A firm that rents camera craft to film crews and flying schools needs an FPV freestyle quadcopter with five-inch propellers. The pilot flies through goggles from a nose camera, while a separate cube camera records. Customers hit branches, posts and concrete most weeks. A broken craft must fly again the same day, repaired on a bench beside the field, with few kinds of spares. It flies outdoors in dry weather and travels in a case with its propellers on.

The price is in the middle of the market. Cost matters, but less than quick repair. The maker is a general metal and plastics shop that also assembles electronics. It stocks no carbon-fibre sheet, and no magnetic steel sheet thinner than 0.35 mm.

| Need | Target or limit |
|---|---|
| Volume | 2,000 a year |
| Size, ready to fly | 340 wide, 320 long, 110 mm high at most |
| Mass with pack and cube camera | 850 g at most |
| Thrust | at least 6 times the weight, in bursts |
| Electrical power | 3,200 W in bursts of a few seconds |
| Flight on one pack | 0.07 h (about 4 min) of mixed flying |
| Firm's packs | 22.2 V, 1,250 mAh, 205 g, 34 x 75 x 43 mm, XT60 plug |
| Cube camera | 38 mm, aimed 20 to 30° up; mount good for 75 g |
| Nose camera | 19 mm wide, M2 side screws; tilt 15 to 40° or more |
| Broken structure at one corner | replaced with hand tools, no soldering, other corners untouched |
| Outside spares that must fit | motors: M3 on 16 x 16 mm; propellers: M5 shaft; flight boards: M3 on 30.5 mm square; video antenna: SMA |

---

**1. What each corner must lift**

At the 850 g limit, six times the weight is 0.85 × 9.81 × 6 = 50 N, or 12.5 N a rotor. I size each rotor for 14 N at 30,000 rpm, 56 N in all. The pieces weigh about 740 g, and wires, solder and the boards' components some 30 g more, 770 g in all. Everything aboard then feels 56 / 0.77 = 73 m/s², so the 205 g pack presses on its seat with 15 N.

**2. A wide stance, so that pack and cube camera lie between the propellers**

The motors stand 180 mm apart across and 136 mm along. Blades 126.8 mm across leave 9 mm between front and rear tips, and a lane 53 mm wide down the middle. A square layout on the same 226 mm diagonal has 160 mm sides and a 33 mm lane, so the cube camera's 40 mm mount at the nose would overhang the blades.

The pack lies on top. Slung below, it would take every landing, and legs to clear its 43 mm would break the height limit.

**3. A corner that comes off**

A one-piece frame plate would be lighter and have fewer screws, but one broken arm would scrap it and mean stripping the whole craft. I use four separate arms, clamped between a lower and an upper plate, each 2.5 mm thick. Their roots meet round a cross-shaped key, with 0.1 mm of room between each root and the key. Each arm has two M3 screws into nuts pressed in the upper plate; the inner one continues upward as a stack screw. Turned over, the same arm fits the other diagonal, so one spare serves all four corners.

**4. Frame material**

The frame is cut from carbon-fibre sheet, which is bought in, as the shop stocks none. Phenolic laminate would be cheaper, insulating and quicker to rout, but too soft. Aluminium of equal thickness weighs about 1.7 times as much and stays bent after a crash.

The arm is 5.5 mm thick and 12 mm wide at its slimmest. There, 55 mm from the motor axis, 14 N gives 14 × 55 / (12 × 5.5² / 6) = 13 MPa. Carbon laminate bears some 400 MPa in bending, so strength in flight is ample and stiffness decides. Over the 78 mm beyond the plates, with a modulus of about 50 GPa, the tip rises 14 × 78³ / (3 × 50,000 × 166) = 0.27 mm. Phenolic has about a seventh of the stiffness and a quarter of the strength: its tip would rise 1.9 mm, too much for freestyle. The higher cost of carbon is the design's main compromise.

**5. Motors that drive the propellers directly**

A gearbox would let a smaller motor turn faster, but its teeth would break in a propeller strike. I use an outrunner 29 mm across, with 12 teeth and 14 magnets.

- **Torque:** the propeller needs about 0.145 N m at 30,000 rpm. The winding gives 5.2 N mm an ampere, so that takes 28 A. It is rated at 0.12 N m and peaks at 0.2 N m, so full thrust is for bursts.
- **Iron:** seventeen 0.35 mm laminations make a 5.95 mm stack. The field alternates at 500 × 7 = 3,500 Hz, where thinner sheet would run cooler.
- **Bearings:** two 4 x 9 x 4 mm bearings sit either side of a shoulder in the base. Thrust passes from the shaft's screw and spacer into the lower bearing, and so to the shoulder. An O-ring under the shaft's collar preloads both.
- **Shaft:** 42CrMo4, with an M5 thread over a 2.5 mm bore. Tightening the nut to 2.5 N m pulls about 2.5 kN over 9.3 mm², or 270 MPa, and about 320 MPa with the twist; the quenched and tempered steel yields at 900 MPa.

**6. Power and control in one stack**

The speed controller lies lowest, near the motor and battery leads; the flight controller sits above it on soft grommets, which shield its gyro. Separate controllers on the arms would be easier to swap, but they would sit where crashes happen. At 28 A a motor, two 1.8 milliohm switches in each path lose 28² × 0.0036 × 4 = 11 W, plus switching losses. The board lies outside the propellers' wash, so its temperature must be worked out before release. At 45 A they lose 29 W, so such bursts must stay short.

The stack sets the body's height: the 30 mm screws end 0.5 mm below the top plate, which stands on 20 mm rear and 28 mm front standoffs.

**7. Two cameras, held in two ways**

The nose camera hangs between two 1.5 mm plates. One screw on each side is the pivot; the other runs in an arc slot whose ends stop the tilt at 10 and 45°. Wave washers hold the setting. A fixed bracket would be simpler, but schools and film crews fly at different angles.

The cube camera sits in a TPU sleeve, tilted 25° up. The pocket is 0.3 mm undersize and grips by stretch. A hard clamp with a latch would add pieces and pass shocks to the camera.

**8. Pack leads and aerials at the tail**

Two straps hold the pack on a rubber pad. One TPU holder grips the rear standoffs and carries the receiver, its two aerials, the video antenna and a soft liner that keeps the battery leads off the plate edges. The video antenna stands on a 6 mm web that can bend in a crash. The motor leads run under nylon covers taped to the arms. They then pass close above the upper plate's edge, and carbon conducts, so tape folded over the edge keeps them from chafing on it. The XT60 is the main switch; the pack has no fuse, so a crushed lead could start a fire. That hazard is open: the firm must be asked about fitting one.

**How the pieces are made at 2,000 a year**

- **Plates, arms and key:** routed from bought-in carbon-fibre sheet, with the dust drawn off, as it conducts. Inside corners carry at least the cutter's radius.
- **Feet, bumper, wire covers (PA6), propellers (PC), soft mounts (TPU):** injection-moulded; the volume pays for moulds. The propeller gate sits in a well, so its scar cannot touch the nut.
- **Motor base, bell cap, flux ring, shaft, standoffs:** turned, with surfaces that must run true cut in one holding where possible.
- **Controllers:** 1.6 mm FR4 boards, populated in the shop.
- **Laminations:** stamped. **Tail plate:** laser-cut 7075. **Grip pad:** die-cut.
- **Bought:** bearings, magnets, wire, cameras, radio modules, connectors and fasteners.

**Assembly**

1. Press the nuts into the upper plate, tape its edge where the motor leads will cross, and fit the short standoffs.
2. Screw the first arm between the plates against the key; slide in the others.
3. Fit the long standoffs and bumper, then the motors with their feet.
4. Fit the transmitter and speed controller, solder the leads, and tape on the covers.
5. Fit the flight controller, plugs and tail holder. Draw the battery leads through the liner before soldering on their plug.
6. Add the nose camera, top plate, camera mount and tail plate, then pad, pack and cube camera. The propellers go on last.

**Changing an arm**

Cut the tape round the arm and take out four motor screws. Hold the stack nut from the side, take out the two frame screws, lift the motor clear and slide the arm outward. The motor stays on its leads.

**Check against the brief**

The model below still has the thin blade roots, so blades that are safe at the motor's peak speed are a need missed. They must be put right before it is released.

| Target | Verdict |
|---|---|
| Volume, price | processes suit 2,000 a year; not costed, which must be done before release |
| Size | met: 307 wide, 284 long over the aerials, 98 mm high with propellers on, as cased (limits 340, 320 and 110) |
| Mass | met: 770 g, or 789 g with a 75 g cube camera for the 56 g one counted, against 850 g; a first craft some 50 g over would still pass |
| Thrust | 56 N is 6.7 times the weight even at 850 g; to be tested |
| 3,200 W bursts | missed at the plug: 144 A through a 60 A XT60. This stays open: the firm must be asked about a larger plug on its packs. Until it answers, the flight controller cuts the draw back to 60 A after a set time, which a heating test of the plug must fix before release; the pilot then loses thrust. The 36 A a motor is within winding (40 A) and controller (45 A) |
| Flight time | needs a mean draw below 0.8 × 1.25 / 0.07 = 14 A, as a fifth of the charge must stay in the pack; to be tested, and hard flying will fall short |
| Firm's pack | met: drawn at its 34 x 75 x 43 mm, with XT60 |
| Cube camera | 38 mm fit and 25° (of 20 to 30°) met; grip at 75 g to be tested |
| Nose camera | met: 10 to 45° covers 15 to 40°; 19 mm, M2 |
| Corner repair | met for an arm; a new motor still needs soldering; same-day repair must be timed |
| Outside spares | met: M3 on 16 and 30.5 mm squares, M5, SMA |
| Dry weather | boards unsealed; keep out of rain |

**Weak spots**

- The arms will still break in hard crashes, so the firm must stock spares. With about 45 g at its end, a phenolic arm would ring near 65 Hz, which may upset the flight control; the carbon one rings near 65 × √7 = 170 Hz. In hover each rotor lifts 0.77 × 9.81 / 4 = 1.9 N and turns at about 500 × √(1.9 / 14) = 184 Hz, close to that, so before release the arm must be made stiffer, to ring well above that, and the shaking that reaches the gyro tested up to full speed, as rotors that speed up to 500 Hz will still pass through the arm's own frequency.
- The pressed nuts can't clinch in laminate as in metal. Their hold against turning needs a torque test; any that turn must be bonded in.
- Iron heating in the 0.35 mm laminations needs a test at full speed.
- Blade roots are estimated at 48 of polycarbonate's 62 MPa at 33,000 rpm, a thin margin to prove by overspeed. A thrown blade can injure, so the roots must be thickened, by an amount to be worked out from polycarbonate's fatigue strength at 30,000 × √(0.2 / 0.145) = 35,000 rpm, which the motor's peak torque can reach; this adds a little mass.
- Nylon feet lie under the motor screws' heads and will relax. Threadlocker stops those screws turning but keeps no clamp, so the feet need metal sleeves, which aren't in the model yet.

design.py (build123d, millimetres) builds the pieces and their assembly, and ends with product, the parts list, where each made piece names the folder of its shop programs. Its other words: bodies: what moves as one, the first standing still; joins: how the copies of a body hold; joints: a tree, each at 0 in the pose drawn; holds_by: the pair that keeps a setting, or hand, or load; stops: copies that meet at the end of a range; cables: drawn only; order: each copy with the way it comes from, and how far; show: about six seconds of the product at work; in_place: wound, tied or threaded where it sits; yearly: how many are made in a year; spec: the ratings, loads, sizes and flows of such a product; drives: what moves each axis; tools: tool points with their payload; balances: it walks, flies, swims or balances. Part 1 of 2:

FILE: design.py
"""Five-inch . The nose points to -y; +x is the craft's own left."""

import math

from build123d import *


# ---- Layout
MOTOR_X, MOTOR_Y = 90, 68
STACK = 30.5 / 2  # flight stack standard: M3 on a 30.5 square
ARM_ANGLE = math.degrees(math.atan2(MOTOR_Y - STACK, MOTOR_X - STACK))
ARM_LENGTH = math.hypot(MOTOR_X - STACK, MOTOR_Y - STACK)
ARM_SCREW = (22, 20)
FRONT_POSTS = [(12, -70), (12, -30)]
REAR_POSTS = [(14.5, 30), (15.5, 77)]
# name: (side in x, side in y, sense from above, angle of the first blade)
ROTORS = {"front right": (-1, -1, 1, 3), "front left": (1, -1, -1, 63), "rear left": (1, 1, 1, 39), "rear right": (-1, 1, -1, 45)}

# ---- Thicknesses and levels
ARM_T, MAIN_T, TOP_T, CHEEK_T, PAD_T, TAIL_T = 5.5, 2.5, 2, 1.5, 3, 1.5
POST_D, LONG_POST, SHORT_POST = 5, 28, 20
POST_THREAD, POST_DRILLED = 7.5, 10
ARM_Z = 6
LOWER_Z = ARM_Z - MAIN_T
UPPER_Z = ARM_Z + ARM_T
DECK_Z = UPPER_Z + MAIN_T
TOP_Z = ARM_Z + LONG_POST
ROOF_Z = TOP_Z + TOP_T
M3_CLEAR, M2_CLEAR, MOUNT_HOLE, PRESS_NUT_HOLE, PRESS_NUT_H = 3.2, 2.2, 3.4, 4.2, 1.5

# ---- Arms and key
ARM_W, MOTOR_PAD_W, EAR_U, EAR_W = 12, 26, 13.5, 17
MOTOR_HOLES = 16  # motor standard: M3 on a 16 x 16 square
SHAFT_RELIEF = 7
KEY_W, KEY_L, ROOT_GAP = 4, 16, 0.1

# ---- Plates: corners (x, y, radius) of the +x half, from nose to tail
WAIST = (20, 0, 10)
LOWER_NOSE = [(0, -82, 50), (16.3, -78.5, 5), (17, -68, 20), (16, -52, 40), (18, -35, 12)]
LOWER_TAIL = [(12, 23.5, 5)]
LOWER_WINDOW = [(5, -68, 3), (5, -36, 3)]
UPPER_NOSE = [(13, -24.5, 4)]
UPPER_TAIL = [(18, 36, 15), (16.5, 52, 40), (17, 69, 6), (20, 74, 4), (20, 82, 4.5)]
UPPER_WINDOW = [(0, -9, 3), (9, 0, 3), (0, 9, 3)]
TOP_OUTLINE = [(7.5, -57.5, 4), (7.8, -74, 3), (16.3, -74, 4), (16.3, -30, 20), (19.5, -18, 20), (19.5, 21, 10), (17.5, 26, 3), (19.3, 31, 4),
               (15.5, 37, 5), (15.5, 68, 6), (20, 73.5, 4), (20, 81.5, 4), (11, 81.5, 3.5), (8, 72, 4)]
TOP_KITE = [(0, 21, 2.5), (4.5, 27, 3), (0, 43, 1.5)]
TOP_SLOTS = [[(8, -5, 1.6), (12.5, 5, 8), (12.5, 21, 2), (7, 20, 3), (4, 8, 8)], [(8.5, 39, 1.3), (10, 48, 8), (9.5, 62, 1.6), (5.5, 62, 1.6), (5, 48, 8)]]
TOP_HOLE_Y, TOP_HOLE_D = -38, 6
PAD_OUTLINE = [(15.5, -23, 2), (18.5, -17, 8), (18.5, 21, 3), (10.5, 26.5, 2), (10.5, 33.5, 2), (14.5, 37, 2), (14.5, 68, 2)]
PAD_RIB_PITCH, PAD_RIB_H, SCORE_W, SCORE_DEPTH = 1.5, 0.18, 0.4, 0.3
TAIL_W, TAIL_FRONT, TAIL_END, TAIL_NOTCH = 43, 72, 131, (8, 85.8)
TAIL_FLARE_Y, SCALLOP_R = 94, 5.3  # where the plate reaches its full width; the antenna's nut stands in a scallop of its edge
TAIL_SEAM = (34, 98, 126.5, 6)  # the outline round the satellite module: width, from y, to y, corner
TIE_W, TIE_T, TIE_SLOT = 2.5, 1, (4, 2)
LEAD_TIE_Y, POWER_D = 38, 4.2  # the tie that relieves the 12 AWG battery leads

# ---- Flight camera: 19 mm micro standard, M2 side screws
CAM_W, CAM_Y, CAM_Z, CAM_TILT, CAM_RANGE = 19, -55, 21, 25, (10, 45)
CAM_BACK, CAM_FRONT, LENS_D, LENS_END, CAM_SCREW_R = 6, 8, 14, 19, 6.5
CAM_TAP, WASHER_D, WASHER_T = 3.5, 5, 0.5
CHEEK_X = CAM_W / 2
CHEEK_TAB_Y, CHEEK_TAB, TAB_PLAY, RELIEF_R, SLOT_RELIEF_R = -50, 9.5, 0.05, 0.8, 0.55
CHEEK_NIP = 0.05  # each shoulder stands so much beyond the standoffs, so that the two plates clamp the cheek
CHEEK_FRONT, CHEEK_REAR, CHEEK_WAIST = -66.5, -33.5, (-62.5, -42)

# ---- Feet, bumper and wire covers
FOOT_T, SKID_U, SKID_D = 1.5, 14.5, 8
BUMPER_T, LIP_HALF = 1.5, 12.5
BUMPER_OUTLINE = [(0, -86, 45), (16.8, -81.5, 6), (16.8, -64.5, 3)]
COVER_ROWS = [(22, 7.5), (36, 6), (62, 6), (76.5, 7.5)]  # along the arm, half width
COVER_H, COVER_WALL, COVER_SIDE, COVER_TOP = 3.7, 1, 1.4, 3.7
COVER_COLLAR_L, COVER_COLLAR_H = 3, 0.4
TAPE_U, TAPE_W, TAPE_T = 38.5, 20, 0.3
GUARD_LAP, GUARD_W, GUARD_FOLD_W, GUARD_GAP, GUARD_NOTCH_D = 5, 18.8, 16, 0.2, 7  # tape over the upper plate's edge, notched for the press nut

# ---- Motor 2306, 12 teeth and 14 poles; z from the top of the arm
BASE_T, BASE_R, BASE_LOBE, BASE_VALLEY = 3, 14.3, 3, 7.3
BOSS_D, BOSS_TOP, STATOR_SEAT_D, STATOR_Z = 10.96, 12, 12.6, 5.5
BEARING_BORE, BEARING_D, BEARING_W, BEARING_INNER, BEARING_OUTER = 4, 9, 4, 5.6, 6  # bearing 684
BEARING_SEAT, BEARING_SHOULDER_D, BEARING_Z = 8.99, 7.5, (0.8, 7.2)
STATOR_D, STATOR_BORE, YOKE_D, SHOE_D, TEETH, TOOTH_W, SLOT_GAP = 23, 11, 13, 21.4, 12, 1.8, 1.3
LAMINATION_T, LAMINATIONS = 0.35, 17
STATOR_H = LAMINATION_T * LAMINATIONS
STATOR_FLAT = 0.3  # in the bore and on the boss: it lines up the sheets, and clocks the leads between two lobes
COAT_T, COAT_R = 0.15, (6.35, 11.2)  # epoxy on the teeth and in the slots: thickness, inner and outer radius
COIL_ROWS = [(6.75, 3.45, 1.1), (10.15, 5.2, 1.5)]  # radius, width, overhang
LEAD_END, LEAD_Z = 12, 1.4
BELL_D, RING_BORE, RING_Z, RING_TOP, CAP_D, CAP_Z = 29, 26.3, 4.2, 15.5, 27.4, 13.4
RING_RELIEF, RING_RELIEF_Z = 27, 10.9  # above the iron that closes the magnets' flux, the bore opens for the cap's skirt
PRESS, BOND = 0.025, 0.02  # on the diameter: the shaft is tight in the cap, and the cap has room for its adhesive in the ring
POLES, MAGNET_T, MAGNET_H, MAGNET_ARC, MAGNET_Z, GLUE = 14, 1.4, 7, 21, 5, 0.03
MAGNET_TOP = MAGNET_Z + MAGNET_H
SKIRT_R, SKIRT_Z, NOTCH_PLAY, NOTCH_R = (12.7, 13.45), 11, 0.03, (10.8, 15.4)  # the cap's skirt, whose notches seat and space the magnets
PROP_Z, SEAT_D, WINDOW_R = 17, 11.5, (6.3, 12.7)
SPOKES, SPOKE_W, SPOKE_OFFSET, SPOKE_CROSS, WINDOW_CORNER = 6, 1.1, 6, 9.8, 0.55
SHAFT_D, SHAFT_TOP, SHAFT_THREAD, SHAFT_BORE, SHAFT_BORE_DEPTH = 5, 31.5, 10, 2.5, 12  # propeller standard: M5
JOURNAL_D, COLLAR_D, COLLAR_T, SHAFT_TAP, SHAFT_DRILLED = 3.99, 7, 0.9, 4.2, 6
SPACER_D, SPACER_T, THRUST_BORE, THRUST_T, O_RING_CORD = 5.5, 0.8, 4.1, 0.5, 1
# The screw draws the spacer against the shaft's end. Only the O-ring, squeezed 20 % under the collar, loads the balls: about 13 N.
SHAFT_END, THRUST_Z, COLLAR_Z = BEARING_Z[0], BEARING_Z[1] + BEARING_W, CAP_Z - COLLAR_T

# ---- Propeller 5 x 3.1 x 3
BLADES, HUB_D, HUB_H, HUB_BORE, BLADE_EDGE, ROOT_FILLET = 3, 13.2, 6.5, 5.1, 0.3, 0.5
CAMBER, THICKEST = 0.04, 0.4  # shares of the chord
# radius, leading edge, trailing edge, middle height, rise over the chord, thickness
BLADE_ROWS = [(4, 4.7, -4.7, 3.2, 2.8, 3.4), (6.5, 4.5, -4.6, 3.2, 3.4, 2.8),  # the root thickens into the hub
              (10, 5.0, -5.2, 3.2, 4.6, 2.1), (16, 6.5, -6.5, 3.2, 5.3, 1.9), (23, 7.5, -6.6, 3.2, 5.4, 1.9),
              (31, 7.8, -5.8, 3.3, 5.1, 1.8), (40, 7.2, -4.7, 3.5, 3.7, 1.7), (49, 6.0, -3.9, 3.8, 2.5, 1.5), (56, 4.6, -3.4, 4.0, 1.8, 1.4),
              (60.5, 3.2, -3.2, 4.1, 1.3, 1.3), (62.5, 1.8, -3.0, 4.1, 0.9, 1.2), (63.4, 0.2, -2.4, 4.0, 0.5, 1.1)]
HUB_POCKETS, HUB_POCKET_D, HUB_POCKET_H = 6, 1.9, 5
GATE_WELL_D, GATE_WELL_H = 2.4, 0.6  # the gate's scar lies in one of three wells, clear of the nut
NUT_FLANGE, NUT_H = 11.8, 7.1  # DIN 6926 M5

# ---- Stack
BOARD_T, GROMMET_D, GROMMET_HOLE, GROMMET_FLANGE = 1.6, 6, 4, 2.4
GROMMET_H = 2 * GROMMET_FLANGE + BOARD_T
ESC_Z = DECK_Z + PRESS_NUT_H + GROMMET_FLANGE
FC_Z = ESC_Z + GROMMET_H
ESC_W, ESC_FRONT, ESC_REAR, FC_W, BOARD_CORNER = 41, -21, 25, 38, 3
PHASE_X, PHASE_Y, BATTERY_PAD = 18.6, (2, 6, 10), (8.7, 22)
SOCKET_L, SOCKET_H, SOCKET_INSET, PLUG_IN, PLUG_OUT, PLUG_GRIP = 4.25, 2.9, 0.8, 3, 2, 0.04  # JST SH, 1 mm pitch
HARNESS_X = -4.5
FC_SOCKETS = {"camera": (6.5, -1), "receiver": (-0.5, 1), "satellite": (-8.4, 1), "transmitter": (7.9, 1)}  # x, and the edge in y
SIGNAL_PINS, VTX_PINS = 4, 5  # the one 9 V outlet takes a plug of its own
CAN_D, CAN_L, CAN_Y, CAN_PITCH = 12.5, 20, 27, 5
CAN_Z, POWER_Z = DECK_Z + CAN_D / 2, ESC_Z + BOARD_T + POWER_D / 2
POWER_X = math.sqrt(((CAN_D + POWER_D) / 2) ** 2 - (POWER_Z - CAN_Z) ** 2)  # the battery leads lie against the capacitor
VTX_Y, VTX, VTX_HOLES = 60.5, (25, 25, 2.5), 20  # transmitter standard: M2 on a 20 square
VTX_PILLAR_D, VTX_PILLAR_H, VTX_TAP, VTX_FINS, VTX_FIN = 4, 2, 4, 7, (1, 2, 2.2)  # a fin's width, height and pitch
RECEIVER_Y, RECEIVER, FOAM_T = 96.5, (11, 18, 3), 0.5
GPS_Y, GPS, PATCH = 108, (20, 23, 4), (18, 18, 4)

# ---- Action camera and its mount
CUBE, CUBE_R, MOUNT_WALL, MOUNT_W, MOUNT_TILT, MOUNT_Y, MOUNT_Z = 38, 2, 2, 40, 25, -47, 71.5
MOUNT_BASE, MOUNT_BASE_T, MOUNT_R, MOUNT_CHAMFER = (32.5, -73.5, -25.5), 3, 3, 0.8
STRETCH = 0.3  # the soft mounts are so much smaller across than the camera, posts and antennas that they grip
DRAFT, SLIDE_DRAFT, POCKET_LEAD = 0.6, 3, (1.2, 18)  # the lead-in's length and angle
WEDGE = [(-65, 2), (-66, 22), (-37, 11), (-35, 2)]  # y, and height over the top plate
WEDGE_ROOM, WEDGE_RIB = (14, -63, -38.3), 1.5  # the wedge is cored out from below on both sides of a rib: half width, from y, to y
LENS_ROOM = (15.6, 6)  # over the flight camera's lens: width and height
FRONT_WINDOW, WINDOW_BOW, SIDE_WINDOW, TOP_WINDOW = (32, 33), 0.8, 33, (23, -16.5, 6)
DRIVER_SLOT, DRIVER_SLOT_Z = (11, 4.4), 60.5  # in the rear wall, over the two rear screws
CUBE_SEAM = 0.3
BEZEL, BEZEL_UP, BEZEL_H, BEZEL_T, GLASS, BUTTON, BUTTON_AT = 29, 1, 0.6, 1.2, 26, (11, 4.5), -9

# ---- Tail holder and antennas
SLEEVE_D, HOLDER_T, HOLDER_PLAY = 9, 2, 0.2
RAIL_T, RAIL_H, RAIL_NOTCH, STAY_W = 1.6, 5, (91.7, 2.6, 2), 3  # the receiver's tray; a notch for each antenna lead: y, width, depth
# A closed liner leads the battery leads through the notches of top plate and tail plate, 1.5 off their edges.
LINER_W, LINER_Y, LINER_Z, LINER_WALL, LINER_R = 12.4, (72.3, 85.5), (31.3, 38), 1.3, 4
BRIDGE_W, WEB_W = 4, 6
SMA_AT, SMA_LEAN, SMA_HEADING = (19, 91.5, 30), 17, 16
SMA_D, SMA_HOLE, SMA_AF, SMA_BOSS_D, SMA_BOSS_H, SMA_WALL = 6.35, 6.5, 8, 13, 6, 3  # SMA standard: 1/4-36
SMA_NUT_H, STALK_END, RADOME_D, RADOME_H = 6.5, 44, 17, 14
SMA_THREAD, SMA_HEX_H, SMA_TAIL, SMA_LOCK_H, SMA_GRIP = 8, 2, 6.5, 1.6, 5  # the antenna seats 1.4 above the socket's nut
WHIP_AT, WHIP_SPREAD, WHIP_RISE, WHIP_D, WHIP_L = (8.5, 95, 18), 41, 9, 3, 77
WHIP_TUBE_D, WHIP_TUBE_L, WHIP_LOOP = 5.6, 6.5, (1.6, 4.9)
TUBE_GUSSET = [(6, 88), (8, 88), (10, 93.7), (10.5, 101), (6, 105)]  # ties each tube to the tray

# ---- Pack, straps and power plugs
PACK, PACK_FRONT, PACK_R = (34, 75, 43), -19, 2.5
XT60 = (15.6, 8.1, 16)  # XT60 standard, with pins 7.2 apart
XT60_PITCH, SHEATH_L, SHEATH_PANEL = 7.2, 10, (7, 0.5)
PACK_X = XT60[1] / 2  # pack and stowed plug lie centred together
PACK_Z = ROOF_Z + PAD_T
PACK_LEFT, PACK_RIGHT, PACK_TOP = PACK_X - PACK[0] / 2, PACK_X + PACK[0] / 2, PACK_Z + PACK[2]
PLUG_AT, PLUG_HEADING, PLUG_ROLL = (-28.5, 80.5, 76), -38, 35
STOWED_AT = (PACK_LEFT - XT60[1] / 2, 47, 65)
BALANCE_LEAD_Z, BALANCE_AT, BALANCE_PLUG = 73, (24, 48), (4, 17.5, 7.5)  # JST XH, 7 pins
STRAP_T, STRAP_TAB = 1.2, 1.3
FRONT_STRAP, REAR_STRAP = (-3, 20, 0), (43.5, 16, 8)  # y under the top plate, width, lean

BOTTOM = (Align.CENTER, Align.CENTER, Align.MIN)
QUADRANTS = [(sx, sy) for sx, sy, _, _ in ROTORS.values()]


def along(u, v, r=None):
    """A point u along the rear left arm from its stack screw, and v across it."""
    c, s = math.cos(math.radians(ARM_ANGLE)), math.sin(math.radians(ARM_ANGLE))
    return (STACK + u * c - v * s, STACK + u * s + v * c) + (() if r is None else (r,))


def pairs(points):
    return [(side * x, y) for x, y in points for side in (-1, 1)]


def square(half_x, half_y):
    return [(sx * half_x, sy * half_y) for sx, sy in QUADRANTS]


def flipped(corners):
    return [(-x, y, r) for x, y, r in reversed(corners)]


def symmetric(half):
    return half + flipped([corner for corner in half if corner[0]])


def rounded(corners, plane=Plane.XY):
    """A sketch of straight sides through corners (x, y, radius)."""
    if sum(a[0] * b[1] - b[0] * a[1] for a, b in zip(corners, corners[1:] + corners[:1])) < 0:
        corners = corners[::-1]
    with BuildSketch(plane) as sketch:
        with BuildLine():
            FilletPolyline(*[corner[:2] for corner in corners], radius=[corner[2] for corner in corners], close=True)
        make_face()
    return sketch.sketch


def section(points):
    """The (radius, z) section of a turned piece."""
    return rounded([(r, z, 0) for r, z in points], Plane.XZ)


def drill(points, diameter):
    """A sketch of round holes."""
    with BuildSketch() as sketch:
        with Locations(*points):
            Circle(diameter / 2)
    return sketch.sketch


# ---------------------------------------------------------------- Frame

ARM_HOLES = square(STACK, STACK) + square(*ARM_SCREW)
MOTOR_SCREWS = square(MOTOR_HOLES / 2, MOTOR_HOLES / 2)
VTX_SCREWS = square(VTX_HOLES / 2, VTX_HOLES / 2)
REAR_EAR = [along(EAR_U, -EAR_W / 2, 3), along(EAR_U, EAR_W / 2, 2)]
MIDDLE = [(x, -y, r) for x, y, r in reversed(REAR_EAR)] + [WAIST] + REAR_EAR


def cheek_slots():
    """Straight ends bear on the tab; the cutter's relief lies in the long sides."""
    x, y, r = (CHEEK_T + TAB_PLAY) / 2, (CHEEK_TAB + TAB_PLAY) / 2, SLOT_RELIEF_R
    notch = 2 * r + 0.1
    end = [(x, y - notch, 0), (x + r + 0.1, y - notch, r), (x + r + 0.1, y, r)]
    slot = rounded(symmetric([(u, -v, corner) for u, v, corner in reversed(end)] + end))
    with BuildSketch() as sketch:
        with Locations(*pairs([(CHEEK_X + CHEEK_T / 2, CHEEK_TAB_Y)])):
            add(slot)
    return sketch.sketch


def top_windows():
    return [rounded(symmetric(TOP_KITE))] + [rounded(slot) for half in TOP_SLOTS for slot in (half, flipped(half))]


def make_arm():
    """Drawn as the rear left arm; turned over, it serves on the other diagonal."""
    flank, end, tip, pad = KEY_W / 2 + ROOT_GAP, KEY_L / 2 + ROOT_GAP, ARM_LENGTH, MOTOR_PAD_W / 2
    root = [(ROOT_GAP, 15, 1), (ROOT_GAP, end, 0.5), (flank, end, 1.3), (flank, flank, 1.7), (end, flank, 1.3), (end, ROOT_GAP, 0.5), (20.5, ROOT_GAP, 1)]
    beam = [along(15, -EAR_W / 2, 15), along(36, -ARM_W / 2, 60), along(68, -ARM_W / 2, 25), along(tip - 9, -pad, 8), along(tip + 9, -pad + 0.5, 8),
            along(tip + 21, -7.5, 5), along(tip + 20.5, 3.5, 5), along(tip + 14.5, 6, 4), along(tip + 10.5, pad - 1, 4), along(tip - 9, pad, 8),
            along(68, ARM_W / 2, 25), along(36, ARM_W / 2, 60), along(6, EAR_W / 2, 15)]
    with BuildPart() as arm:
        extrude(rounded(root + beam), ARM_T)
        extrude(drill([(STACK, STACK), ARM_SCREW] + [along(tip + u, v) for u, v in MOTOR_SCREWS], M3_CLEAR), ARM_T, mode=Mode.SUBTRACT)
        extrude(drill([along(tip, 0)], SHAFT_RELIEF), ARM_T, mode=Mode.SUBTRACT)
    return arm.part


def make_arm_key():
    a, b = KEY_W / 2, KEY_L / 2
    with BuildPart() as key:
        extrude(rounded(symmetric([(a, -b, 1.5), (a, -a, 1.5), (b, -a, 1.5), (b, a, 1.5), (a, a, 1.5), (a, b, 1.5)])), ARM_T)
    return key.part


def make_lower_plate():
    with BuildPart() as plate:
        extrude(rounded(symmetric(LOWER_NOSE + MIDDLE + LOWER_TAIL)), MAIN_T)
        extrude(rounded(symmetric(LOWER_WINDOW)), MAIN_T, mode=Mode.SUBTRACT)
        extrude(cheek_slots(), MAIN_T, mode=Mode.SUBTRACT)
        extrude(drill(ARM_HOLES + pairs(FRONT_POSTS), M3_CLEAR), MAIN_T, mode=Mode.SUBTRACT)
    return plate.part


def make_upper_plate():
    with BuildPart() as plate:
        extrude(rounded(symmetric(UPPER_NOSE + MIDDLE + UPPER_TAIL)), MAIN_T)
        extrude(rounded(symmetric(UPPER_WINDOW)), MAIN_T, mode=Mode.SUBTRACT)
        extrude(drill(ARM_HOLES, PRESS_NUT_HOLE), MAIN_T, mode=Mode.SUBTRACT)
        extrude(drill(pairs(REAR_POSTS), M3_CLEAR), MAIN_T, mode=Mode.SUBTRACT)
        extrude(drill([(x, VTX_Y + y) for x, y in VTX_SCREWS], M2_CLEAR), MAIN_T, mode=Mode.SUBTRACT)
        with BuildSketch():
            with Locations(*pairs([(POWER_X + (POWER_D + TIE_T) / 2, LEAD_TIE_Y)])):
                SlotCenterToCenter(TIE_W, TIE_SLOT[1], rotation=90)
        extrude(amount=MAIN_T, mode=Mode.SUBTRACT)
    return plate.part


def make_top_plate():
    with BuildPart() as plate:
        extrude(rounded(symmetric(TOP_OUTLINE)), TOP_T)
        for window in top_windows():
            extrude(window, TOP_T, mode=Mode.SUBTRACT)
        extrude(cheek_slots(), TOP_T, mode=Mode.SUBTRACT)
        extrude(drill([(0, TOP_HOLE_Y)], TOP_HOLE_D), TOP_T, mode=Mode.SUBTRACT)
        extrude(drill(pairs(FRONT_POSTS + REAR_POSTS), M3_CLEAR), TOP_T, mode=Mode.SUBTRACT)
    return plate.part


def make_camera_plate():
    """Drawn flat: its x is the craft's y, and its y the craft's z."""
    a, b, middle = CHEEK_TAB_Y - CHEEK_TAB / 2, CHEEK_TAB_Y + CHEEK_TAB / 2, (ARM_Z + TOP_Z) / 2
    low, foot, head, high, notch = LOWER_Z + 0.2, ARM_Z - CHEEK_NIP, TOP_Z + CHEEK_NIP, ROOF_Z - 0.2, 2 * RELIEF_R + 0.1
    bottom = [(CHEEK_FRONT, foot, 1), (a - notch, foot, 0), (a - notch, foot + 1, RELIEF_R), (a, foot + 1, RELIEF_R), (a, low, 0.5),
              (b, low, 0.5), (b, foot + 1, RELIEF_R), (b + notch, foot + 1, RELIEF_R), (b + notch, foot, 0), (CHEEK_REAR - 4, foot, 1)]
    top = [(CHEEK_REAR, head, 1), (b + notch, head, 0), (b + notch, head - 1, RELIEF_R), (b, head - 1, RELIEF_R), (b, high, 0.5),
           (a, high, 0.5), (a, head - 1, RELIEF_R), (a - notch, head - 1, RELIEF_R), (a - notch, head, 0), (CHEEK_FRONT, head, 1)]
    with BuildPart() as plate:
        extrude(rounded(bottom + [(CHEEK_WAIST[1], middle, 12)] + top + [(CHEEK_WAIST[0], middle, 20)]), CHEEK_T)
        extrude(drill([(CAM_Y, CAM_Z)], M2_CLEAR), CHEEK_T, mode=Mode.SUBTRACT)
        with BuildSketch():
            with BuildLine(mode=Mode.PRIVATE) as path:
                CenterArc((CAM_Y, CAM_Z), CAM_SCREW_R, -90 + CAM_TILT - CAM_RANGE[1] + 0.8, CAM_RANGE[1] - CAM_RANGE[0] - 1.6)
            SlotArc(path.edge(), M2_CLEAR)  # its ends stop the tilt
        extrude(amount=CHEEK_T, mode=Mode.SUBTRACT)
    return plate.part


def make_standoff(length):
    r = POST_D / 2
    with BuildPart() as post:
        Cylinder(r, length, align=BOTTOM)
        chamfer(post.edges().filter_by(GeomType.CIRCLE), 0.2)
        for end in (Plane.XY, Plane((0, 0, length), z_dir=(0, 0, -1))):
            with Locations(end):
                Cylinder(1.5, POST_THREAD, align=BOTTOM, mode=Mode.SUBTRACT)
                Cylinder(1.25, POST_DRILLED, align=BOTTOM, mode=Mode.SUBTRACT)
    return post.part


def make_long_standoff():
    return make_standoff(LONG_POST)


def make_short_standoff():
    return make_standoff(SHORT_POST)


def pad_outline():
    with BuildSketch() as sketch:
        add(rounded(symmetric(PAD_OUTLINE)))
        add(top_windows(), mode=Mode.SUBTRACT)
    return sketch.sketch


PAD_SCORES = [(k + 0.5) * PAD_RIB_PITCH for k in range(-12, 12)]


def make_grip_pad():
    """The sheet comes with its fine ribs, which run along the pad."""
    outline, (_, front, _), (_, rear, _) = pad_outline(), PAD_OUTLINE[0], PAD_OUTLINE[-1]
    with BuildPart() as pad:
        extrude(outline, PAD_T)
        with BuildSketch(Plane.XY.offset(PAD_T)):
            with Locations(*[(x, (front + rear) / 2) for x in PAD_SCORES]):
                Rectangle(SCORE_W, rear - front + 2)
        extrude(amount=-PAD_RIB_H, mode=Mode.SUBTRACT)
    return pad.part


def tail_seam(grow=0.0):
    width, front, rear, corner = TAIL_SEAM
    return rounded(symmetric([(width / 2 + grow, front - grow, corner + grow), (width / 2 + grow, rear + grow, corner + grow)]), Plane.XY.offset(TAIL_T))


def make_tail_plate():
    half, (notch_x, notch_y), antenna = TAIL_W / 2, TAIL_NOTCH, on_antenna_axis(ROOF_Z + TAIL_T / 2)
    nose = [(LINER_W / 2 + HOLDER_PLAY, notch_y, LINER_R + HOLDER_PLAY), (LINER_W / 2 + HOLDER_PLAY, TAIL_FRONT + 5, 10), (notch_x, TAIL_FRONT, 1.5), (half - 1.3, TAIL_FRONT, 3)]
    outline = rounded(symmetric(nose + [(half, TAIL_FLARE_Y, 40), (half, TAIL_END, 3)]))
    with BuildPart() as plate:
        with BuildSketch() as blank:
            add(outline)
            with Locations(antenna):
                Circle(SCALLOP_R, mode=Mode.SUBTRACT)
            fillet(blank.vertices().sort_by(lambda v: abs(math.dist((v.X, v.Y), antenna) - SCALLOP_R))[:2], 1)
        extrude(amount=TAIL_T)
        extrude(drill(pairs(REAR_POSTS[1:]), M3_CLEAR), TAIL_T, mode=Mode.SUBTRACT)
        with BuildSketch():
            with Locations(*[(0, GPS_Y + end * (GPS[1] + TIE_T) / 2) for end in (-1, 1)]):
                RectangleRounded(*TIE_SLOT, 0.6)
        extrude(amount=TAIL_T, mode=Mode.SUBTRACT)
        extrude(tail_seam(SCORE_W / 2) - tail_seam(-SCORE_W / 2), -SCORE_DEPTH, mode=Mode.SUBTRACT)
    return plate.part


def make_foot():
    """Top face at z = 0, x outward along the arm."""
    half = MOTOR_PAD_W / 2 - 1.5
    side = [(-12, half, 4), (11, half, 4), (13, 5.5, 4), (SKID_U + 5.5, 3, 2.5)]
    with BuildPart() as foot:
        extrude(rounded(side + [(x, -y, r) for x, y, r in reversed(side)]), -FOOT_T)
        with Locations((SKID_U, 0, -ARM_Z)):
            Cone(SKID_D / 2 - 0.8, SKID_D / 2, ARM_Z - FOOT_T, align=BOTTOM)
        fillet(foot.edges().group_by(Axis.Z)[0], 1)
        with Locations((SKID_U, 0, FOOT_T - ARM_Z)):
            Cone(SKID_D / 2 - 2.4, SKID_D / 2 - 1.8, ARM_Z - FOOT_T, align=BOTTOM, mode=Mode.SUBTRACT)
        extrude(drill(MOTOR_SCREWS, M3_CLEAR), -FOOT_T, mode=Mode.SUBTRACT)
        extrude(drill([(0, 0)], SHAFT_RELIEF), -FOOT_T, mode=Mode.SUBTRACT)
    return foot.part


def make_bumper():
    """The face under the lower plate is at z = 0; a lip rises in front of the plate, and two runners guard the screws."""
    with BuildPart() as bumper:
        extrude(rounded(symmetric(BUMPER_OUTLINE)), -BUMPER_T)
        extrude(bumper_lip(), MAIN_T)
        with BuildSketch(Plane.XY.offset(-BUMPER_T)):
            with Locations(*pairs([(FRONT_POSTS[0][0] - 5.5, FRONT_POSTS[0][1] - 3)])):
                SlotOverall(14, BUMPER_T, rotation=90)
        extrude(amount=BUMPER_T - LOWER_Z)
        extrude(drill(pairs(FRONT_POSTS[:1]), M3_CLEAR), -BUMPER_T, mode=Mode.SUBTRACT)
    return bumper.part


def bumper_lip():
    """What the bumper's outline leaves in front of the lower plate's nose."""
    with BuildSketch() as lip:
        add(rounded(symmetric(BUMPER_OUTLINE)))
        with Locations((0, -0.3)):
            add(rounded(symmetric(LOWER_NOSE)), mode=Mode.SUBTRACT)
        Rectangle(2 * LIP_HALF, 200, mode=Mode.INTERSECT)
    return lip.sketch


def cover_section(u, half, inset=0.0, below=0.0):
    """The wire cover's outline across the arm, or the channel inside it."""
    side = [(half - inset, -below, 0), (half - inset - 0.05, COVER_SIDE - 0.4 * inset, 0), (COVER_TOP - 0.4 * inset, COVER_H - inset, 0)]
    return rounded(symmetric(side), Plane.YZ.offset(u))


def make_wire_cover():
    """x runs along the arm from its stack screw; z = 0 lies on the arm."""
    with BuildPart() as cover:
        loft([cover_section(u, half) for u, half in COVER_ROWS], ruled=True)
        for (u, half), inward in ((COVER_ROWS[0], 1), (COVER_ROWS[-1], -1)):
            extrude(cover_section(u, half, -COVER_COLLAR_H), inward * COVER_COLLAR_L)
        loft([cover_section(u, half, COVER_WALL) for u, half in COVER_ROWS], ruled=True, mode=Mode.SUBTRACT)
    return cover.part


def make_tape():
    def wrap(t):
        side = [(ARM_W / 2 + t, -ARM_T - t, t), (ARM_W / 2 + t, COVER_SIDE + 0.4 * t, t), (COVER_TOP + 0.4 * t, COVER_H + t, t)]
        return rounded(symmetric(side), Plane.YZ.offset(TAPE_U))

    with BuildPart() as tape:
        extrude(wrap(TAPE_T), TAPE_W)
        extrude(wrap(0), TAPE_W, mode=Mode.SUBTRACT)
    return tape.part


def make_edge_guard():
    """Tape folded over the upper plate's edge, under the motor leads; x runs along the arm from its stack screw, and z = 0 lies on the arm."""
    with BuildPart() as guard:
        with Locations((EAR_U + TAPE_T, 0, MAIN_T)):
            Box(GUARD_LAP + TAPE_T, GUARD_W, TAPE_T, align=(Align.MAX, Align.CENTER, Align.MIN))
        with Locations((EAR_U, 0, GUARD_GAP)):
            Box(TAPE_T, GUARD_FOLD_W, MAIN_T - GUARD_GAP, align=(Align.MIN, Align.CENTER, Align.MIN))
        extrude(drill([(math.dist((STACK, STACK), ARM_SCREW), 0)], GUARD_NOTCH_D), MAIN_T + TAPE_T, mode=Mode.SUBTRACT)
    return guard.part


# ---------------------------------------------------------------- Motor

def base_outline():
    """Four lobes that carry the motor's screws."""
    corners = []
    for k in range(4):
        lobe = Rot(0, 0, 45 + 90 * k)
        for x, y, r in ((BASE_R, -BASE_LOBE, 2.9), (BASE_R, BASE_LOBE, 2.9), (BASE_VALLEY / math.sqrt(2), BASE_VALLEY / math.sqrt(2), 3.5)):
            p = (lobe * Pos(x, y)).position
            corners.append((p.X, p.Y, r))
    return rounded(corners)


def make_motor_base():
    seat, shoulder, low, high = BEARING_SEAT / 2, BEARING_SHOULDER_D / 2, BEARING_Z[0] + BEARING_W, BEARING_Z[1]
    with BuildPart() as base:
        extrude(base_outline(), BASE_T)
        revolve(section([(0, BASE_T), (STATOR_SEAT_D / 2, BASE_T), (STATOR_SEAT_D / 2, STATOR_Z), (BOSS_D / 2, STATOR_Z), (BOSS_D / 2, BOSS_TOP - 0.3),
                         (BOSS_D / 2 - 0.3, BOSS_TOP), (0, BOSS_TOP)]), Axis.Z)
        revolve(section([(0, 0), (seat + 0.3, 0), (seat, 0.3), (seat, low), (shoulder, low), (shoulder, high), (seat, high), (seat, BOSS_TOP - 0.3),
                         (seat + 0.3, BOSS_TOP), (0, BOSS_TOP)]), Axis.Z, mode=Mode.SUBTRACT)
        with Locations((BOSS_D / 2 - STATOR_FLAT, 0, STATOR_Z)):
            Box(STATOR_FLAT, BOSS_D, BOSS_TOP, align=(Align.MIN, Align.CENTER, Align.MIN), mode=Mode.SUBTRACT)
        extrude(drill(MOTOR_SCREWS, 3), BASE_T, mode=Mode.SUBTRACT)
    return base.part


def stator_outline(grow=0.0):
    """Yoke, teeth and shoes, without the bore."""
    with BuildSketch() as sketch:
        Circle(STATOR_D / 2 + grow)
        Circle(SHOE_D / 2 - grow, mode=Mode.SUBTRACT)
        with PolarLocations(STATOR_D / 2, TEETH, 180 / TEETH):
            Rectangle(3, SLOT_GAP - 2 * grow, mode=Mode.SUBTRACT)
        with PolarLocations((YOKE_D + SHOE_D) / 4, TEETH):
            Rectangle((SHOE_D - YOKE_D) / 2 + 0.6, TOOTH_W + 2 * grow)
        Circle(YOKE_D / 2 + grow)
        if not grow:
            fillet(sketch.vertices(), 0.2)
    return sketch.sketch


def make_lamination():
    with BuildPart() as sheet:
        extrude(stator_outline(), LAMINATION_T)
        with BuildSketch():
            Circle(STATOR_BORE / 2)
            with Locations((STATOR_BORE / 2 - STATOR_FLAT, 0)):
                Rectangle(STATOR_FLAT, STATOR_BORE, align=(Align.MIN, Align.CENTER), mode=Mode.SUBTRACT)
        extrude(amount=LAMINATION_T, mode=Mode.SUBTRACT)
    return sheet.part


def make_stator_coat():
    """The epoxy skin on the bonded stack; the bore, its seat and the faces of the shoes stay bare."""
    bare, coated = stator_outline(), stator_outline(COAT_T)
    with BuildPart() as coat:
        with BuildSketch(Plane.XY.offset(-COAT_T)):
            add(coated)
            Circle(COAT_R[1], mode=Mode.INTERSECT)
            Circle(COAT_R[0], mode=Mode.SUBTRACT)
        extrude(amount=STATOR_H + 2 * COAT_T)
        extrude(bare, STATOR_H, mode=Mode.SUBTRACT)
    return coat.part


def make_winding():
    """Twelve coils, the crossovers under them, and the sleeved joint to the three leads, toward -x."""
    middle, under = STATOR_Z + STATOR_H / 2, STATOR_Z - COIL_ROWS[0][2]
    with BuildPart() as coil:
        for r, width, overhang in COIL_ROWS:
            with BuildSketch(Plane((r, 0, middle), x_dir=(0, 1, 0), z_dir=(1, 0, 0))):
                RectangleRounded(width, STATOR_H + 2 * overhang, 0.42 * width)
        loft()
        with Locations((0, 0, middle)):
            Box(STATOR_D, TOOTH_W + 2 * COAT_T + 0.06, STATOR_H + 2 * COAT_T + 0.06, mode=Mode.SUBTRACT)
    with BuildPart() as winding:
        with PolarLocations(0, TEETH):
            add(coil.part)
        revolve(section([(7, under - 0.7), (8.2, under - 0.7), (8.2, under + 0.2), (7, under + 0.2)]), Axis.Z)
        extrude(rounded([(-LEAD_END, 0.4, 0), (-9.2, 0.4, 1), (-9.2, under + 0.3, 0), (-10.2, under + 0.3, 0), (-10.2, 2.4, 0.5), (-LEAD_END, 2.4, 0)], Plane.XZ), 2.8, both=True)
    return winding.part


def make_flux_ring():
    out, bore, relief, seat = BELL_D / 2, RING_BORE / 2, RING_RELIEF / 2, CAP_D / 2
    with BuildPart() as ring:
        revolve(section([(bore, RING_Z), (out - 0.3, RING_Z), (out, RING_Z + 0.3), (out, RING_TOP - 0.35), (out - 0.35, RING_TOP), (seat + 0.15, RING_TOP),
                         (seat, RING_TOP - 0.3), (seat, CAP_Z), (relief, CAP_Z), (relief, RING_RELIEF_Z), (bore, RING_RELIEF_Z)]), Axis.Z)
    return ring.part


def make_magnet():
    out = RING_BORE / 2 - GLUE
    with BuildPart() as magnet:
        revolve(section([(out - MAGNET_T, 0), (out, 0), (out, MAGNET_H), (out - MAGNET_T, MAGNET_H)]), Axis.Z, MAGNET_ARC)
    return magnet.part


def cap_windows():
    """The three openings at one pair of crossing spokes: inside the cross, outside it, and between it and the next."""
    lean, half, r = math.asin(SPOKE_OFFSET / SPOKE_CROSS), SPOKE_W / 2, WINDOW_CORNER
    hub, rim, pitch = WINDOW_R[0] + 0.1, WINDOW_R[1] - 0.2, 2 * math.pi / SPOKES

    def triangle(apex, foot):
        spread = abs(foot - apex) * math.tan(lean)
        return rounded([(apex, 0, r), (foot, spread, r), (foot, -spread, r)])

    def polar(radius, angle, corner):
        return (radius * math.cos(angle), radius * math.sin(angle), corner)

    knee = (math.hypot(SPOKE_CROSS, half / math.cos(lean)), math.atan2(half / math.cos(lean), SPOKE_CROSS))
    heel = lean - math.asin((SPOKE_OFFSET - half) / rim)
    between = [polar((SPOKE_OFFSET + half) / math.sin(lean + pitch / 2), pitch / 2, 1), polar(*knee, 1), polar(rim, heel, r), polar(rim / math.cos(pitch / 2 - heel), pitch / 2, 8),
               polar(rim, pitch - heel, r), polar(knee[0], pitch - knee[1], 1)]
    return [triangle(SPOKE_CROSS - half / math.sin(lean), hub), triangle(SPOKE_CROSS + half / math.sin(lean), rim), rounded(between)]


def magnet_notch():
    """The opening in the cap's skirt for the magnet on +x; its round corners lie clear of the skirt."""
    slope = math.tan(math.radians(MAGNET_ARC / 2))
    side = [(r, r * slope + NOTCH_PLAY, 1.55) for r in NOTCH_R]
    return rounded(side + [(x, -y, r) for x, y, r in reversed(side)])


CAP_RIM = (CAP_D - BOND) / 2
CAP_SECTION = [(SHAFT_D / 2, CAP_Z + 0.3), (SHAFT_D / 2 + 0.3, CAP_Z), (SKIRT_R[0], CAP_Z), (SKIRT_R[0], SKIRT_Z), (SKIRT_R[1] - 0.2, SKIRT_Z), (SKIRT_R[1], SKIRT_Z + 0.2),
               (SKIRT_R[1], CAP_Z), (CAP_RIM, CAP_Z), (CAP_RIM, RING_TOP), (WINDOW_R[1], RING_TOP), (WINDOW_R[0], PROP_Z - 0.4), (SEAT_D / 2, PROP_Z), (SHAFT_D / 2, PROP_Z)]


def make_bell_cap():
    """The propeller's nut clamps it on the shaft's collar; the flux ring is bonded on its rim, and the magnets stand in the notches of its skirt."""
    windows, notch = cap_windows(), magnet_notch()
    with BuildPart() as cap:
        revolve(section(CAP_SECTION), Axis.Z)
        with BuildSketch():
            with PolarLocations(0, SPOKES):
                add(windows)
        extrude(amount=PROP_Z, mode=Mode.SUBTRACT)
        with BuildSketch():
            with PolarLocations(0, POLES):
                add(notch)
        extrude(amount=MAGNET_TOP, mode=Mode.SUBTRACT)
    return cap.part


def make_shaft():
    r, seat, journal, end = SHAFT_D / 2, (SHAFT_D + PRESS) / 2, JOURNAL_D / 2, SHAFT_END
    with BuildPart() as shaft:
        revolve(section([(0, end), (journal - 0.3, end), (journal, end + 0.3), (journal, COLLAR_Z), (COLLAR_D / 2, COLLAR_Z), (COLLAR_D / 2, CAP_Z),
                         (seat, CAP_Z), (seat, PROP_Z - 0.4), (r, PROP_Z - 0.1), (r, SHAFT_TOP - 0.5), (r - 0.5, SHAFT_TOP), (0, SHAFT_TOP)]), Axis.Z)
        with Locations((0, 0, SHAFT_TOP - SHAFT_BORE_DEPTH)):
            Cylinder(SHAFT_BORE / 2, SHAFT_BORE_DEPTH, align=BOTTOM, mode=Mode.SUBTRACT)
        with Locations((0, 0, end)):
            Cylinder(1, SHAFT_TAP, align=BOTTOM, mode=Mode.SUBTRACT)
            Cylinder(0.8, SHAFT_DRILLED, align=BOTTOM, mode=Mode.SUBTRACT)
    return shaft.part


def make_ring(bore, outside, height):
    with BuildPart() as ring:
        Cylinder(outside / 2, height, align=BOTTOM)
        Cylinder(bore / 2, height, align=BOTTOM, mode=Mode.SUBTRACT)
    return ring.part


def make_shaft_spacer():
    return make_ring(M2_CLEAR, SPACER_D, SPACER_T)


def make_thrust_washer():
    return make_ring(THRUST_BORE, SPACER_D, THRUST_T)


def camber_point(row, t):
    """On a blade's middle surface: t runs from 0 at the trailing edge to 1 at the leading edge."""
    radius, lead, trail, middle, rise, _ = row
    return Vector(radius, trail + t * (lead - trail), middle + (t - 0.5) * rise + 4 * t * (1 - t) * CAMBER * (lead - trail))


def blade_section(row):
    """An aerofoil round the middle surface, with an elliptic nose and a tapered tail; the mould parts on a narrow land at each edge."""
    def half(s):
        fullness = math.sqrt(1 - (1 - s / THICKEST) ** 2) if s < THICKEST else (1 - ((s - THICKEST) / (1 - THICKEST)) ** 3) ** 0.75
        return (BLADE_EDGE + (row[5] - BLADE_EDGE) * fullness) / 2 * math.hypot(1, row[4] / (row[1] - row[2]))

    shares = (0, 0.05, 0.15, 0.35, 0.6, 0.8, 0.93, 1)
    steps = [math.acos(0.97 - 1.94 * s) for s in shares]
    upper, lower = ([camber_point(row, 1 - s) + Vector(0, 0, way * half(s)) for s in shares] for way in (1, -1))
    return Face(Wire([Edge.make_spline(upper, parameters=steps), Edge.make_line(upper[-1], lower[-1]),
                      Edge.make_spline(lower, parameters=steps), Edge.make_line(lower[0], upper[0])]))


def make_blade():
    with BuildPart() as blade:
        loft([blade_section(row) for row in BLADE_ROWS])
    return blade.part


def make_propeller_ccw():
    blade = make_blade()
    with BuildPart() as propeller:
        Cone(HUB_D / 2, HUB_D / 2 - 0.12, HUB_H, rotation=(0, 0, 180), align=BOTTOM)
        with PolarLocations(0, BLADES):
            add(blade)
        fillet(propeller.edges(Select.NEW).filter_by(lambda edge: edge.length > 2 * BLADE_EDGE), ROOT_FILLET)
        Cylinder(HUB_BORE / 2, HUB_H, align=BOTTOM, mode=Mode.SUBTRACT)
        with PolarLocations((HUB_BORE + HUB_D) / 4, HUB_POCKETS, 180 / HUB_POCKETS):
            Cone(HUB_POCKET_D / 2, HUB_POCKET_D / 2 - 0.1, HUB_POCKET_H, align=BOTTOM, mode=Mode.SUBTRACT)
        with Locations((0, 0, HUB_H - GATE_WELL_H)), PolarLocations((HUB_BORE + HUB_D) / 4, BLADES, 180):
            Cone(GATE_WELL_D / 2 - 0.1, GATE_WELL_D / 2, GATE_WELL_H, align=BOTTOM, mode=Mode.SUBTRACT)
    return propeller.part


def make_propeller_cw():
    with BuildPart() as propeller:
        add(mirror(make_propeller_ccw(), Plane.XZ, mode=Mode.PRIVATE))
    return propeller.part


# ---------------------------------------------------------------- Boards

def make_board(width, front, rear):
    with BuildPart() as board:
        extrude(rounded(symmetric([(width / 2, front, BOARD_CORNER), (width / 2, rear, BOARD_CORNER)])), BOARD_T)
        extrude(drill(square(STACK, STACK), GROMMET_HOLE), BOARD_T, mode=Mode.SUBTRACT)
    return board.part


def make_speed_controller():
    return make_board(ESC_W, ESC_FRONT, ESC_REAR)


def make_flight_controller():
    return make_board(FC_W, -FC_W / 2, FC_W / 2)


# ---------------------------------------------------------------- Soft mounts

# The cube camera's own axes in the craft: its lens looks along its -y.
CUBE_PLACE = Pos(0, MOUNT_Y, MOUNT_Z) * Rot(-MOUNT_TILT, 0, 0)
CUBE_X = MOUNT_WALL + (CUBE - MOUNT_W) / 2
POCKET = CUBE - STRETCH
FRONT_WALL, ROOF_WALL = Plane(CUBE_PLACE * Plane.XZ.offset(POCKET / 2).location), Plane(CUBE_PLACE * Pos(0, 0, POCKET / 2))
SMA_PLACE = Pos(*SMA_AT) * Rot(0, 0, SMA_HEADING) * Rot(0, SMA_LEAN, 0)
WHIP_FEET = [Pos(side * WHIP_AT[0], WHIP_AT[1], DECK_Z) * Rot(0, 0, -side * WHIP_SPREAD) for side in (-1, 1)]
WHIP_PLACES = [foot * Pos(0, 0, WHIP_AT[2] - DECK_Z) * Rot(WHIP_RISE - 90, 0, 0) for foot in WHIP_FEET]
BOSS_Z = SMA_AT[2] - SMA_BOSS_H


def taper(length, angle=DRAFT):
    return length * math.tan(math.radians(angle))


def on_antenna_axis(z):
    out = (z - SMA_AT[2]) * math.tan(math.radians(SMA_LEAN))
    return (SMA_AT[0] + out * math.cos(math.radians(SMA_HEADING)), SMA_AT[1] + out * math.sin(math.radians(SMA_HEADING)))


def sleeve_section(x, across, corner):
    """A square round the camera's own x axis."""
    with BuildSketch(Plane(CUBE_PLACE * Plane.YZ.offset(x).location)) as sketch:
        RectangleRounded(across, across, corner)
    return sketch.sketch


def camera_pocket():
    """Open toward +x, with a lead-in at its mouth."""
    (lead, angle), corner = POCKET_LEAD, CUBE_R - STRETCH / 2
    with BuildPart() as pocket:
        extrude(sleeve_section(MOUNT_WALL - MOUNT_W / 2, POCKET, corner), MOUNT_W - MOUNT_WALL - lead)
        extrude(sleeve_section(MOUNT_W / 2 - lead, POCKET, corner), lead, taper=-angle)
    return pocket.part


def side_window():
    with BuildPart() as window:
        extrude(sleeve_section(-MOUNT_W / 2, SIDE_WINDOW, 3), MOUNT_WALL)
    return window.part


def front_window(out):
    """Its outline so far out from the pocket. Sill and lintel bow toward the lens, and the sill runs out level."""
    w, h = (size / 2 + taper(out, SLIDE_DRAFT) for size in FRONT_WINDOW)
    sill = FRONT_WINDOW[1] / 2 - taper(MOUNT_WALL / 2, MOUNT_TILT) + taper(out, MOUNT_TILT + SLIDE_DRAFT)
    return rounded(symmetric([(0, WINDOW_BOW - sill, 120), (w, -sill, 3), (w, h, 3), (0, h - WINDOW_BOW, 120)]), FRONT_WALL.offset(out))


def top_window(out):
    """Its outline so far out from the pocket. The round end runs out upright."""
    (width, rear, front), grow = TOP_WINDOW, taper(out, SLIDE_DRAFT)
    nose = front - taper(MOUNT_WALL / 2, MOUNT_TILT) + taper(out, MOUNT_TILT + SLIDE_DRAFT)
    return rounded(symmetric([(width / 2 + grow, -nose, width / 2 - 0.5 + grow), (width / 2 + grow, grow - rear, 1 + grow)]), ROOF_WALL.offset(out))


def driver_slots():
    with BuildSketch(Plane.XZ.offset(-MOUNT_Y)) as sketch:
        with Locations(*pairs([(FRONT_POSTS[1][0], DRIVER_SLOT_Z)])):
            SlotOverall(*DRIVER_SLOT, rotation=90)
    return sketch.sketch


def wedge_hollow():
    """Two cells up to the sleeve's floor, and the notch over the flight camera's lens."""
    (half, front, rear), (lens_w, lens_h), height = WEDGE_ROOM, LENS_ROOM, MOUNT_Z - ROOF_Z
    with BuildPart() as hollow:
        for side in (-1, 1):
            corners = [(WEDGE_RIB / 2, front), (half, front), (half, rear), (WEDGE_RIB / 2, rear)]
            extrude(rounded([(side * x, y, 1.5) for x, y in corners], Plane.XY.offset(ROOF_Z)), height, taper=1)
        split(bisect_by=Plane(CUBE_PLACE * Pos(0, 0, -CUBE / 2 - MOUNT_WALL)), keep=Keep.BOTTOM)
        extrude(rounded(symmetric([(lens_w / 2, ROOF_Z, 0), (lens_w / 2 - taper(lens_h, SLIDE_DRAFT), ROOF_Z + lens_h, 1.5)]), Plane.XZ.offset(-TOP_OUTLINE[0][1])),
                TOP_OUTLINE[0][1] - MOUNT_BASE[1] + 1)
    return hollow.part

def mount_body():
    """Base, wedge and sleeve, still solid; wedge and sleeve draw in to both sides from the middle plane."""
    width, front, rear = MOUNT_BASE
    with BuildPart() as body:
        extrude(sleeve_section(0, CUBE + 2 * MOUNT_WALL, MOUNT_R), MOUNT_W / 2, both=True, taper=DRAFT)
        chamfer(body.faces().sort_by(Axis.X)[0].edges(), MOUNT_CHAMFER)
        extrude(rounded([(y, ROOF_Z + h, 0) for y, h in WEDGE], Plane.YZ), width / 2, both=True, taper=DRAFT)
        extrude(rounded(symmetric([(width / 2, front, 4), (width / 2, rear, 4)]), Plane.XY.offset(ROOF_Z)), MOUNT_BASE_T)
    return body.part


def make_camera_mount():
    """A soft sleeve on a hollow wedge. It stretches over the camera from the open side, and the camera's bezel settles in the front window."""
    body, rooms = mount_body(), [camera_pocket(), side_window(), wedge_hollow()]
    with BuildPart() as mount:
        add(body)
        for room in rooms:
            add(room, mode=Mode.SUBTRACT)
        for window in (front_window, top_window):
            loft([window(-1), window(MOUNT_WALL + 1)], mode=Mode.SUBTRACT)
        extrude(driver_slots(), -CUBE, mode=Mode.SUBTRACT)
        extrude(drill(pairs(FRONT_POSTS), MOUNT_HOLE), ROOF_Z + MOUNT_BASE_T, mode=Mode.SUBTRACT)
    return mount.part


def liner_outline(z, inset=0.0):
    return rounded(symmetric([(LINER_W / 2 - inset, LINER_Y[0] + inset, LINER_R - inset), (LINER_W / 2 - inset, LINER_Y[1] - inset, LINER_R - inset)]), Plane.XY.offset(z))


def bar(start, end, width, z):
    """A strip with round ends between two points."""
    with BuildSketch(Plane.XY.offset(z)) as sketch:
        with Locations(((start[0] + end[0]) / 2, (start[1] + end[1]) / 2)):
            SlotCenterToCenter(math.dist(start, end), width, rotation=math.degrees(math.atan2(end[1] - start[1], end[0] - start[0])))
    return sketch.sketch


def whip_tube(foot, out):
    """The section of a receiver antenna's tube, so far out along it: an arch that stands on the tray's level."""
    r, middle = WHIP_TUBE_D / 2, WHIP_AT[2] - DECK_Z + out * math.tan(math.radians(WHIP_RISE))
    return rounded(symmetric([(r + taper(middle, 1), 0, 0), (r, middle + r, r - 0.1)]), Plane(foot * Plane.XZ.offset(-out).location))


def whip_loop(foot):
    """The middle stretch of a tube, which is closed above the antenna and open under it."""
    (first, last), high = WHIP_LOOP, 2 * WHIP_TUBE_D
    with BuildPart() as loop:
        extrude(rounded([(first, 0, 0), (last, 0, 0), (last - taper(high, SLIDE_DRAFT), high, 0), (first + taper(high, SLIDE_DRAFT), high, 0)], Plane(foot * Plane.YZ.location)), WHIP_TUBE_D / 2, both=True)
    return loop.part


def whip_channel(place, up):
    """A groove round the antenna that opens upward (1) or downward (-1)."""
    with BuildPart() as channel:
        with BuildSketch(Plane(place).offset(-1)):
            with Locations((0, -up * WHIP_TUBE_D / 2)):
                SlotCenterToCenter(WHIP_TUBE_D, WHIP_D - STRETCH, rotation=90)
        extrude(amount=WHIP_TUBE_L + 2)
    return channel.part


def socket_seat():
    """The hole for the antenna's socket, and the pocket under it, whose two long flats keep the hexagon from turning."""
    boss, flat, corner = Plane(SMA_PLACE), SMA_AF / 2, SMA_AF / math.sqrt(3)

    def hexagon(depth):
        out = taper(depth, SMA_LEAN + SLIDE_DRAFT)
        half = [(corner + out, 0, 0), (corner / 2 + out, flat, 0), (-corner / 2, flat, 0), (-corner, 0, 0)]
        return rounded(half + [(x, -y, r) for x, y, r in half[-2:0:-1]], boss.offset(-SMA_WALL - depth))

    with BuildPart() as seat:
        with BuildSketch(boss):
            Circle(SMA_HOLE / 2)
        extrude(amount=-SMA_WALL)
        loft([hexagon(0), hexagon(SMA_BOSS_H)])
    return seat.part


BOSS_AT = on_antenna_axis(BOSS_Z + SMA_BOSS_H / 2)


def make_tail_holder():
    """Two soft sleeves grip the rear standoffs. They carry the leads' liner, the video antenna's boss and, under the tail plate, a tray for the receiver and its antennas."""
    (post_x, post_y), (liner_low, liner_high), (notch_y, notch_w, notch_h) = REAR_POSTS[1], LINER_Z, RAIL_NOTCH
    rail, front, rear = (RECEIVER[0] + RAIL_T) / 2 + HOLDER_PLAY, RECEIVER_Y - RECEIVER[1] / 2, RECEIVER_Y + RECEIVER[1] / 2
    seat, bores = socket_seat(), []
    for foot, place in zip(WHIP_FEET, WHIP_PLACES):
        bores += [whip_channel(place, 1) - whip_loop(foot), whip_channel(place, -1) & whip_loop(foot)]
    with BuildPart() as holder:
        with Locations((*BOSS_AT, BOSS_Z)):
            Cone(SMA_BOSS_D / 2, SMA_BOSS_D / 2 - taper(2 * SMA_BOSS_H, 1), 2 * SMA_BOSS_H, align=BOTTOM)
        extrude(bar(REAR_POSTS[1], BOSS_AT, WEB_W, BOSS_Z), 2 * SMA_BOSS_H, taper=1)
        split(bisect_by=Plane(SMA_PLACE), keep=Keep.BOTTOM)
        with Locations(*[(x, y, DECK_Z) for x, y in pairs(REAR_POSTS[1:])]):
            Cone(SLEEVE_D / 2, SLEEVE_D / 2 - taper(SHORT_POST), SHORT_POST, align=BOTTOM)
        with Locations((0, post_y, liner_low)):
            Box(2 * post_x, BRIDGE_W, TOP_Z - liner_low, align=BOTTOM)
        loft([liner_outline(liner_low), liner_outline(liner_high, taper(liner_high - liner_low))])
        with Locations((0, RECEIVER_Y, DECK_Z)):
            Box(2 * rail, RECEIVER[1] + RAIL_T, HOLDER_T, align=BOTTOM)
        for side, foot in zip((-1, 1), WHIP_FEET):
            extrude(bar((side * post_x, post_y), (side * (rail + (STAY_W - RAIL_T + HOLDER_PLAY) / 2), front + 1), STAY_W, DECK_Z), RAIL_H, taper=1)
            extrude(bar((side * rail, front), (side * rail, rear), RAIL_T, DECK_Z), RAIL_H)
            loft([whip_tube(foot, 0), whip_tube(foot, WHIP_TUBE_L)])
            extrude(rounded([(side * x, y, 0) for x, y in TUBE_GUSSET], Plane.XY.offset(DECK_Z)), HOLDER_T)
        with Locations((0, notch_y, DECK_Z + RAIL_H - notch_h)):
            Box(2 * (rail + RAIL_T), notch_w, notch_h, align=BOTTOM, mode=Mode.SUBTRACT)
        waist = (liner_low + liner_high) / 2
        loft([liner_outline(z, LINER_WALL - flare) for z, flare in ((liner_low, 0.3), (waist, 0), (liner_high, 0.3))], ruled=True, mode=Mode.SUBTRACT)
        for opening in (seat, *bores):
            add(opening, mode=Mode.SUBTRACT)
        extrude(drill(pairs(REAR_POSTS[1:]), POST_D - STRETCH), TOP_Z, mode=Mode.SUBTRACT)
    return holder.part


# ---------------------------------------------------------------- Bought parts

def make_button_screw(length):
    with BuildPart() as screw:
        revolve(section([(0, -length), (1.15, -length), (1.5, 0.36 - length), (1.5, 0), (2.85, 0), (2.85, 0.25), (2.6, 0.66), (2, 1.25), (1.2, 1.65), (0, 1.65)]), Axis.Z)
        with BuildSketch(Plane.XY.offset(1.65)):
            RegularPolygon(1, 6, major_radius=False)
        extrude(amount=-1.1, mode=Mode.SUBTRACT)
    return screw.part


def make_cap_screw(length):
    with BuildPart() as screw:
        revolve(section([(0, -length), (0.76, -length), (1, 0.24 - length), (1, 0), (1.9, 0), (1.9, 1.8), (1.75, 2), (0, 2)]), Axis.Z)
        with BuildSketch(Plane.XY.offset(2)):
            RegularPolygon(0.75, 6, major_radius=False)
        extrude(amount=-1.1, mode=Mode.SUBTRACT)
    return screw.part


def make_press_nut():
    with BuildPart() as nut:
        revolve(section([(1.5, -0.9), (PRESS_NUT_HOLE / 2, -0.9), (PRESS_NUT_HOLE / 2, 0), (3.15, 0), (3.15, PRESS_NUT_H), (1.5, PRESS_NUT_H)]), Axis.Z)
    return nut.part


def make_locknut(thread, flats, hexagon, height, flange=0):
    with BuildPart() as nut:
        with BuildSketch():
            RegularPolygon(flats / 2, 6, major_radius=False)
        extrude(amount=hexagon)
        Cylinder(0.47 * flats, height, align=BOTTOM)
        fillet(nut.edges().group_by(Axis.Z)[-1], 0.08 * flats)
        if flange:
            revolve(section([(0, 0), (flange / 2, 0), (flange / 2, 0.8), (flats / 2 - 0.2, 1.7), (0, 1.7)]), Axis.Z)
        Cylinder(thread / 2, height, align=BOTTOM, mode=Mode.SUBTRACT)
    return nut.part


def make_block(size, corner=0.5):
    with BuildPart() as block:
        with BuildSketch():
            RectangleRounded(size[0], size[1], corner)
        extrude(amount=size[2])
    return block.part


def make_o_ring():
    with BuildPart() as ring:
        Torus((BEARING_BORE + O_RING_CORD) / 2, O_RING_CORD / 2)
    return ring.part
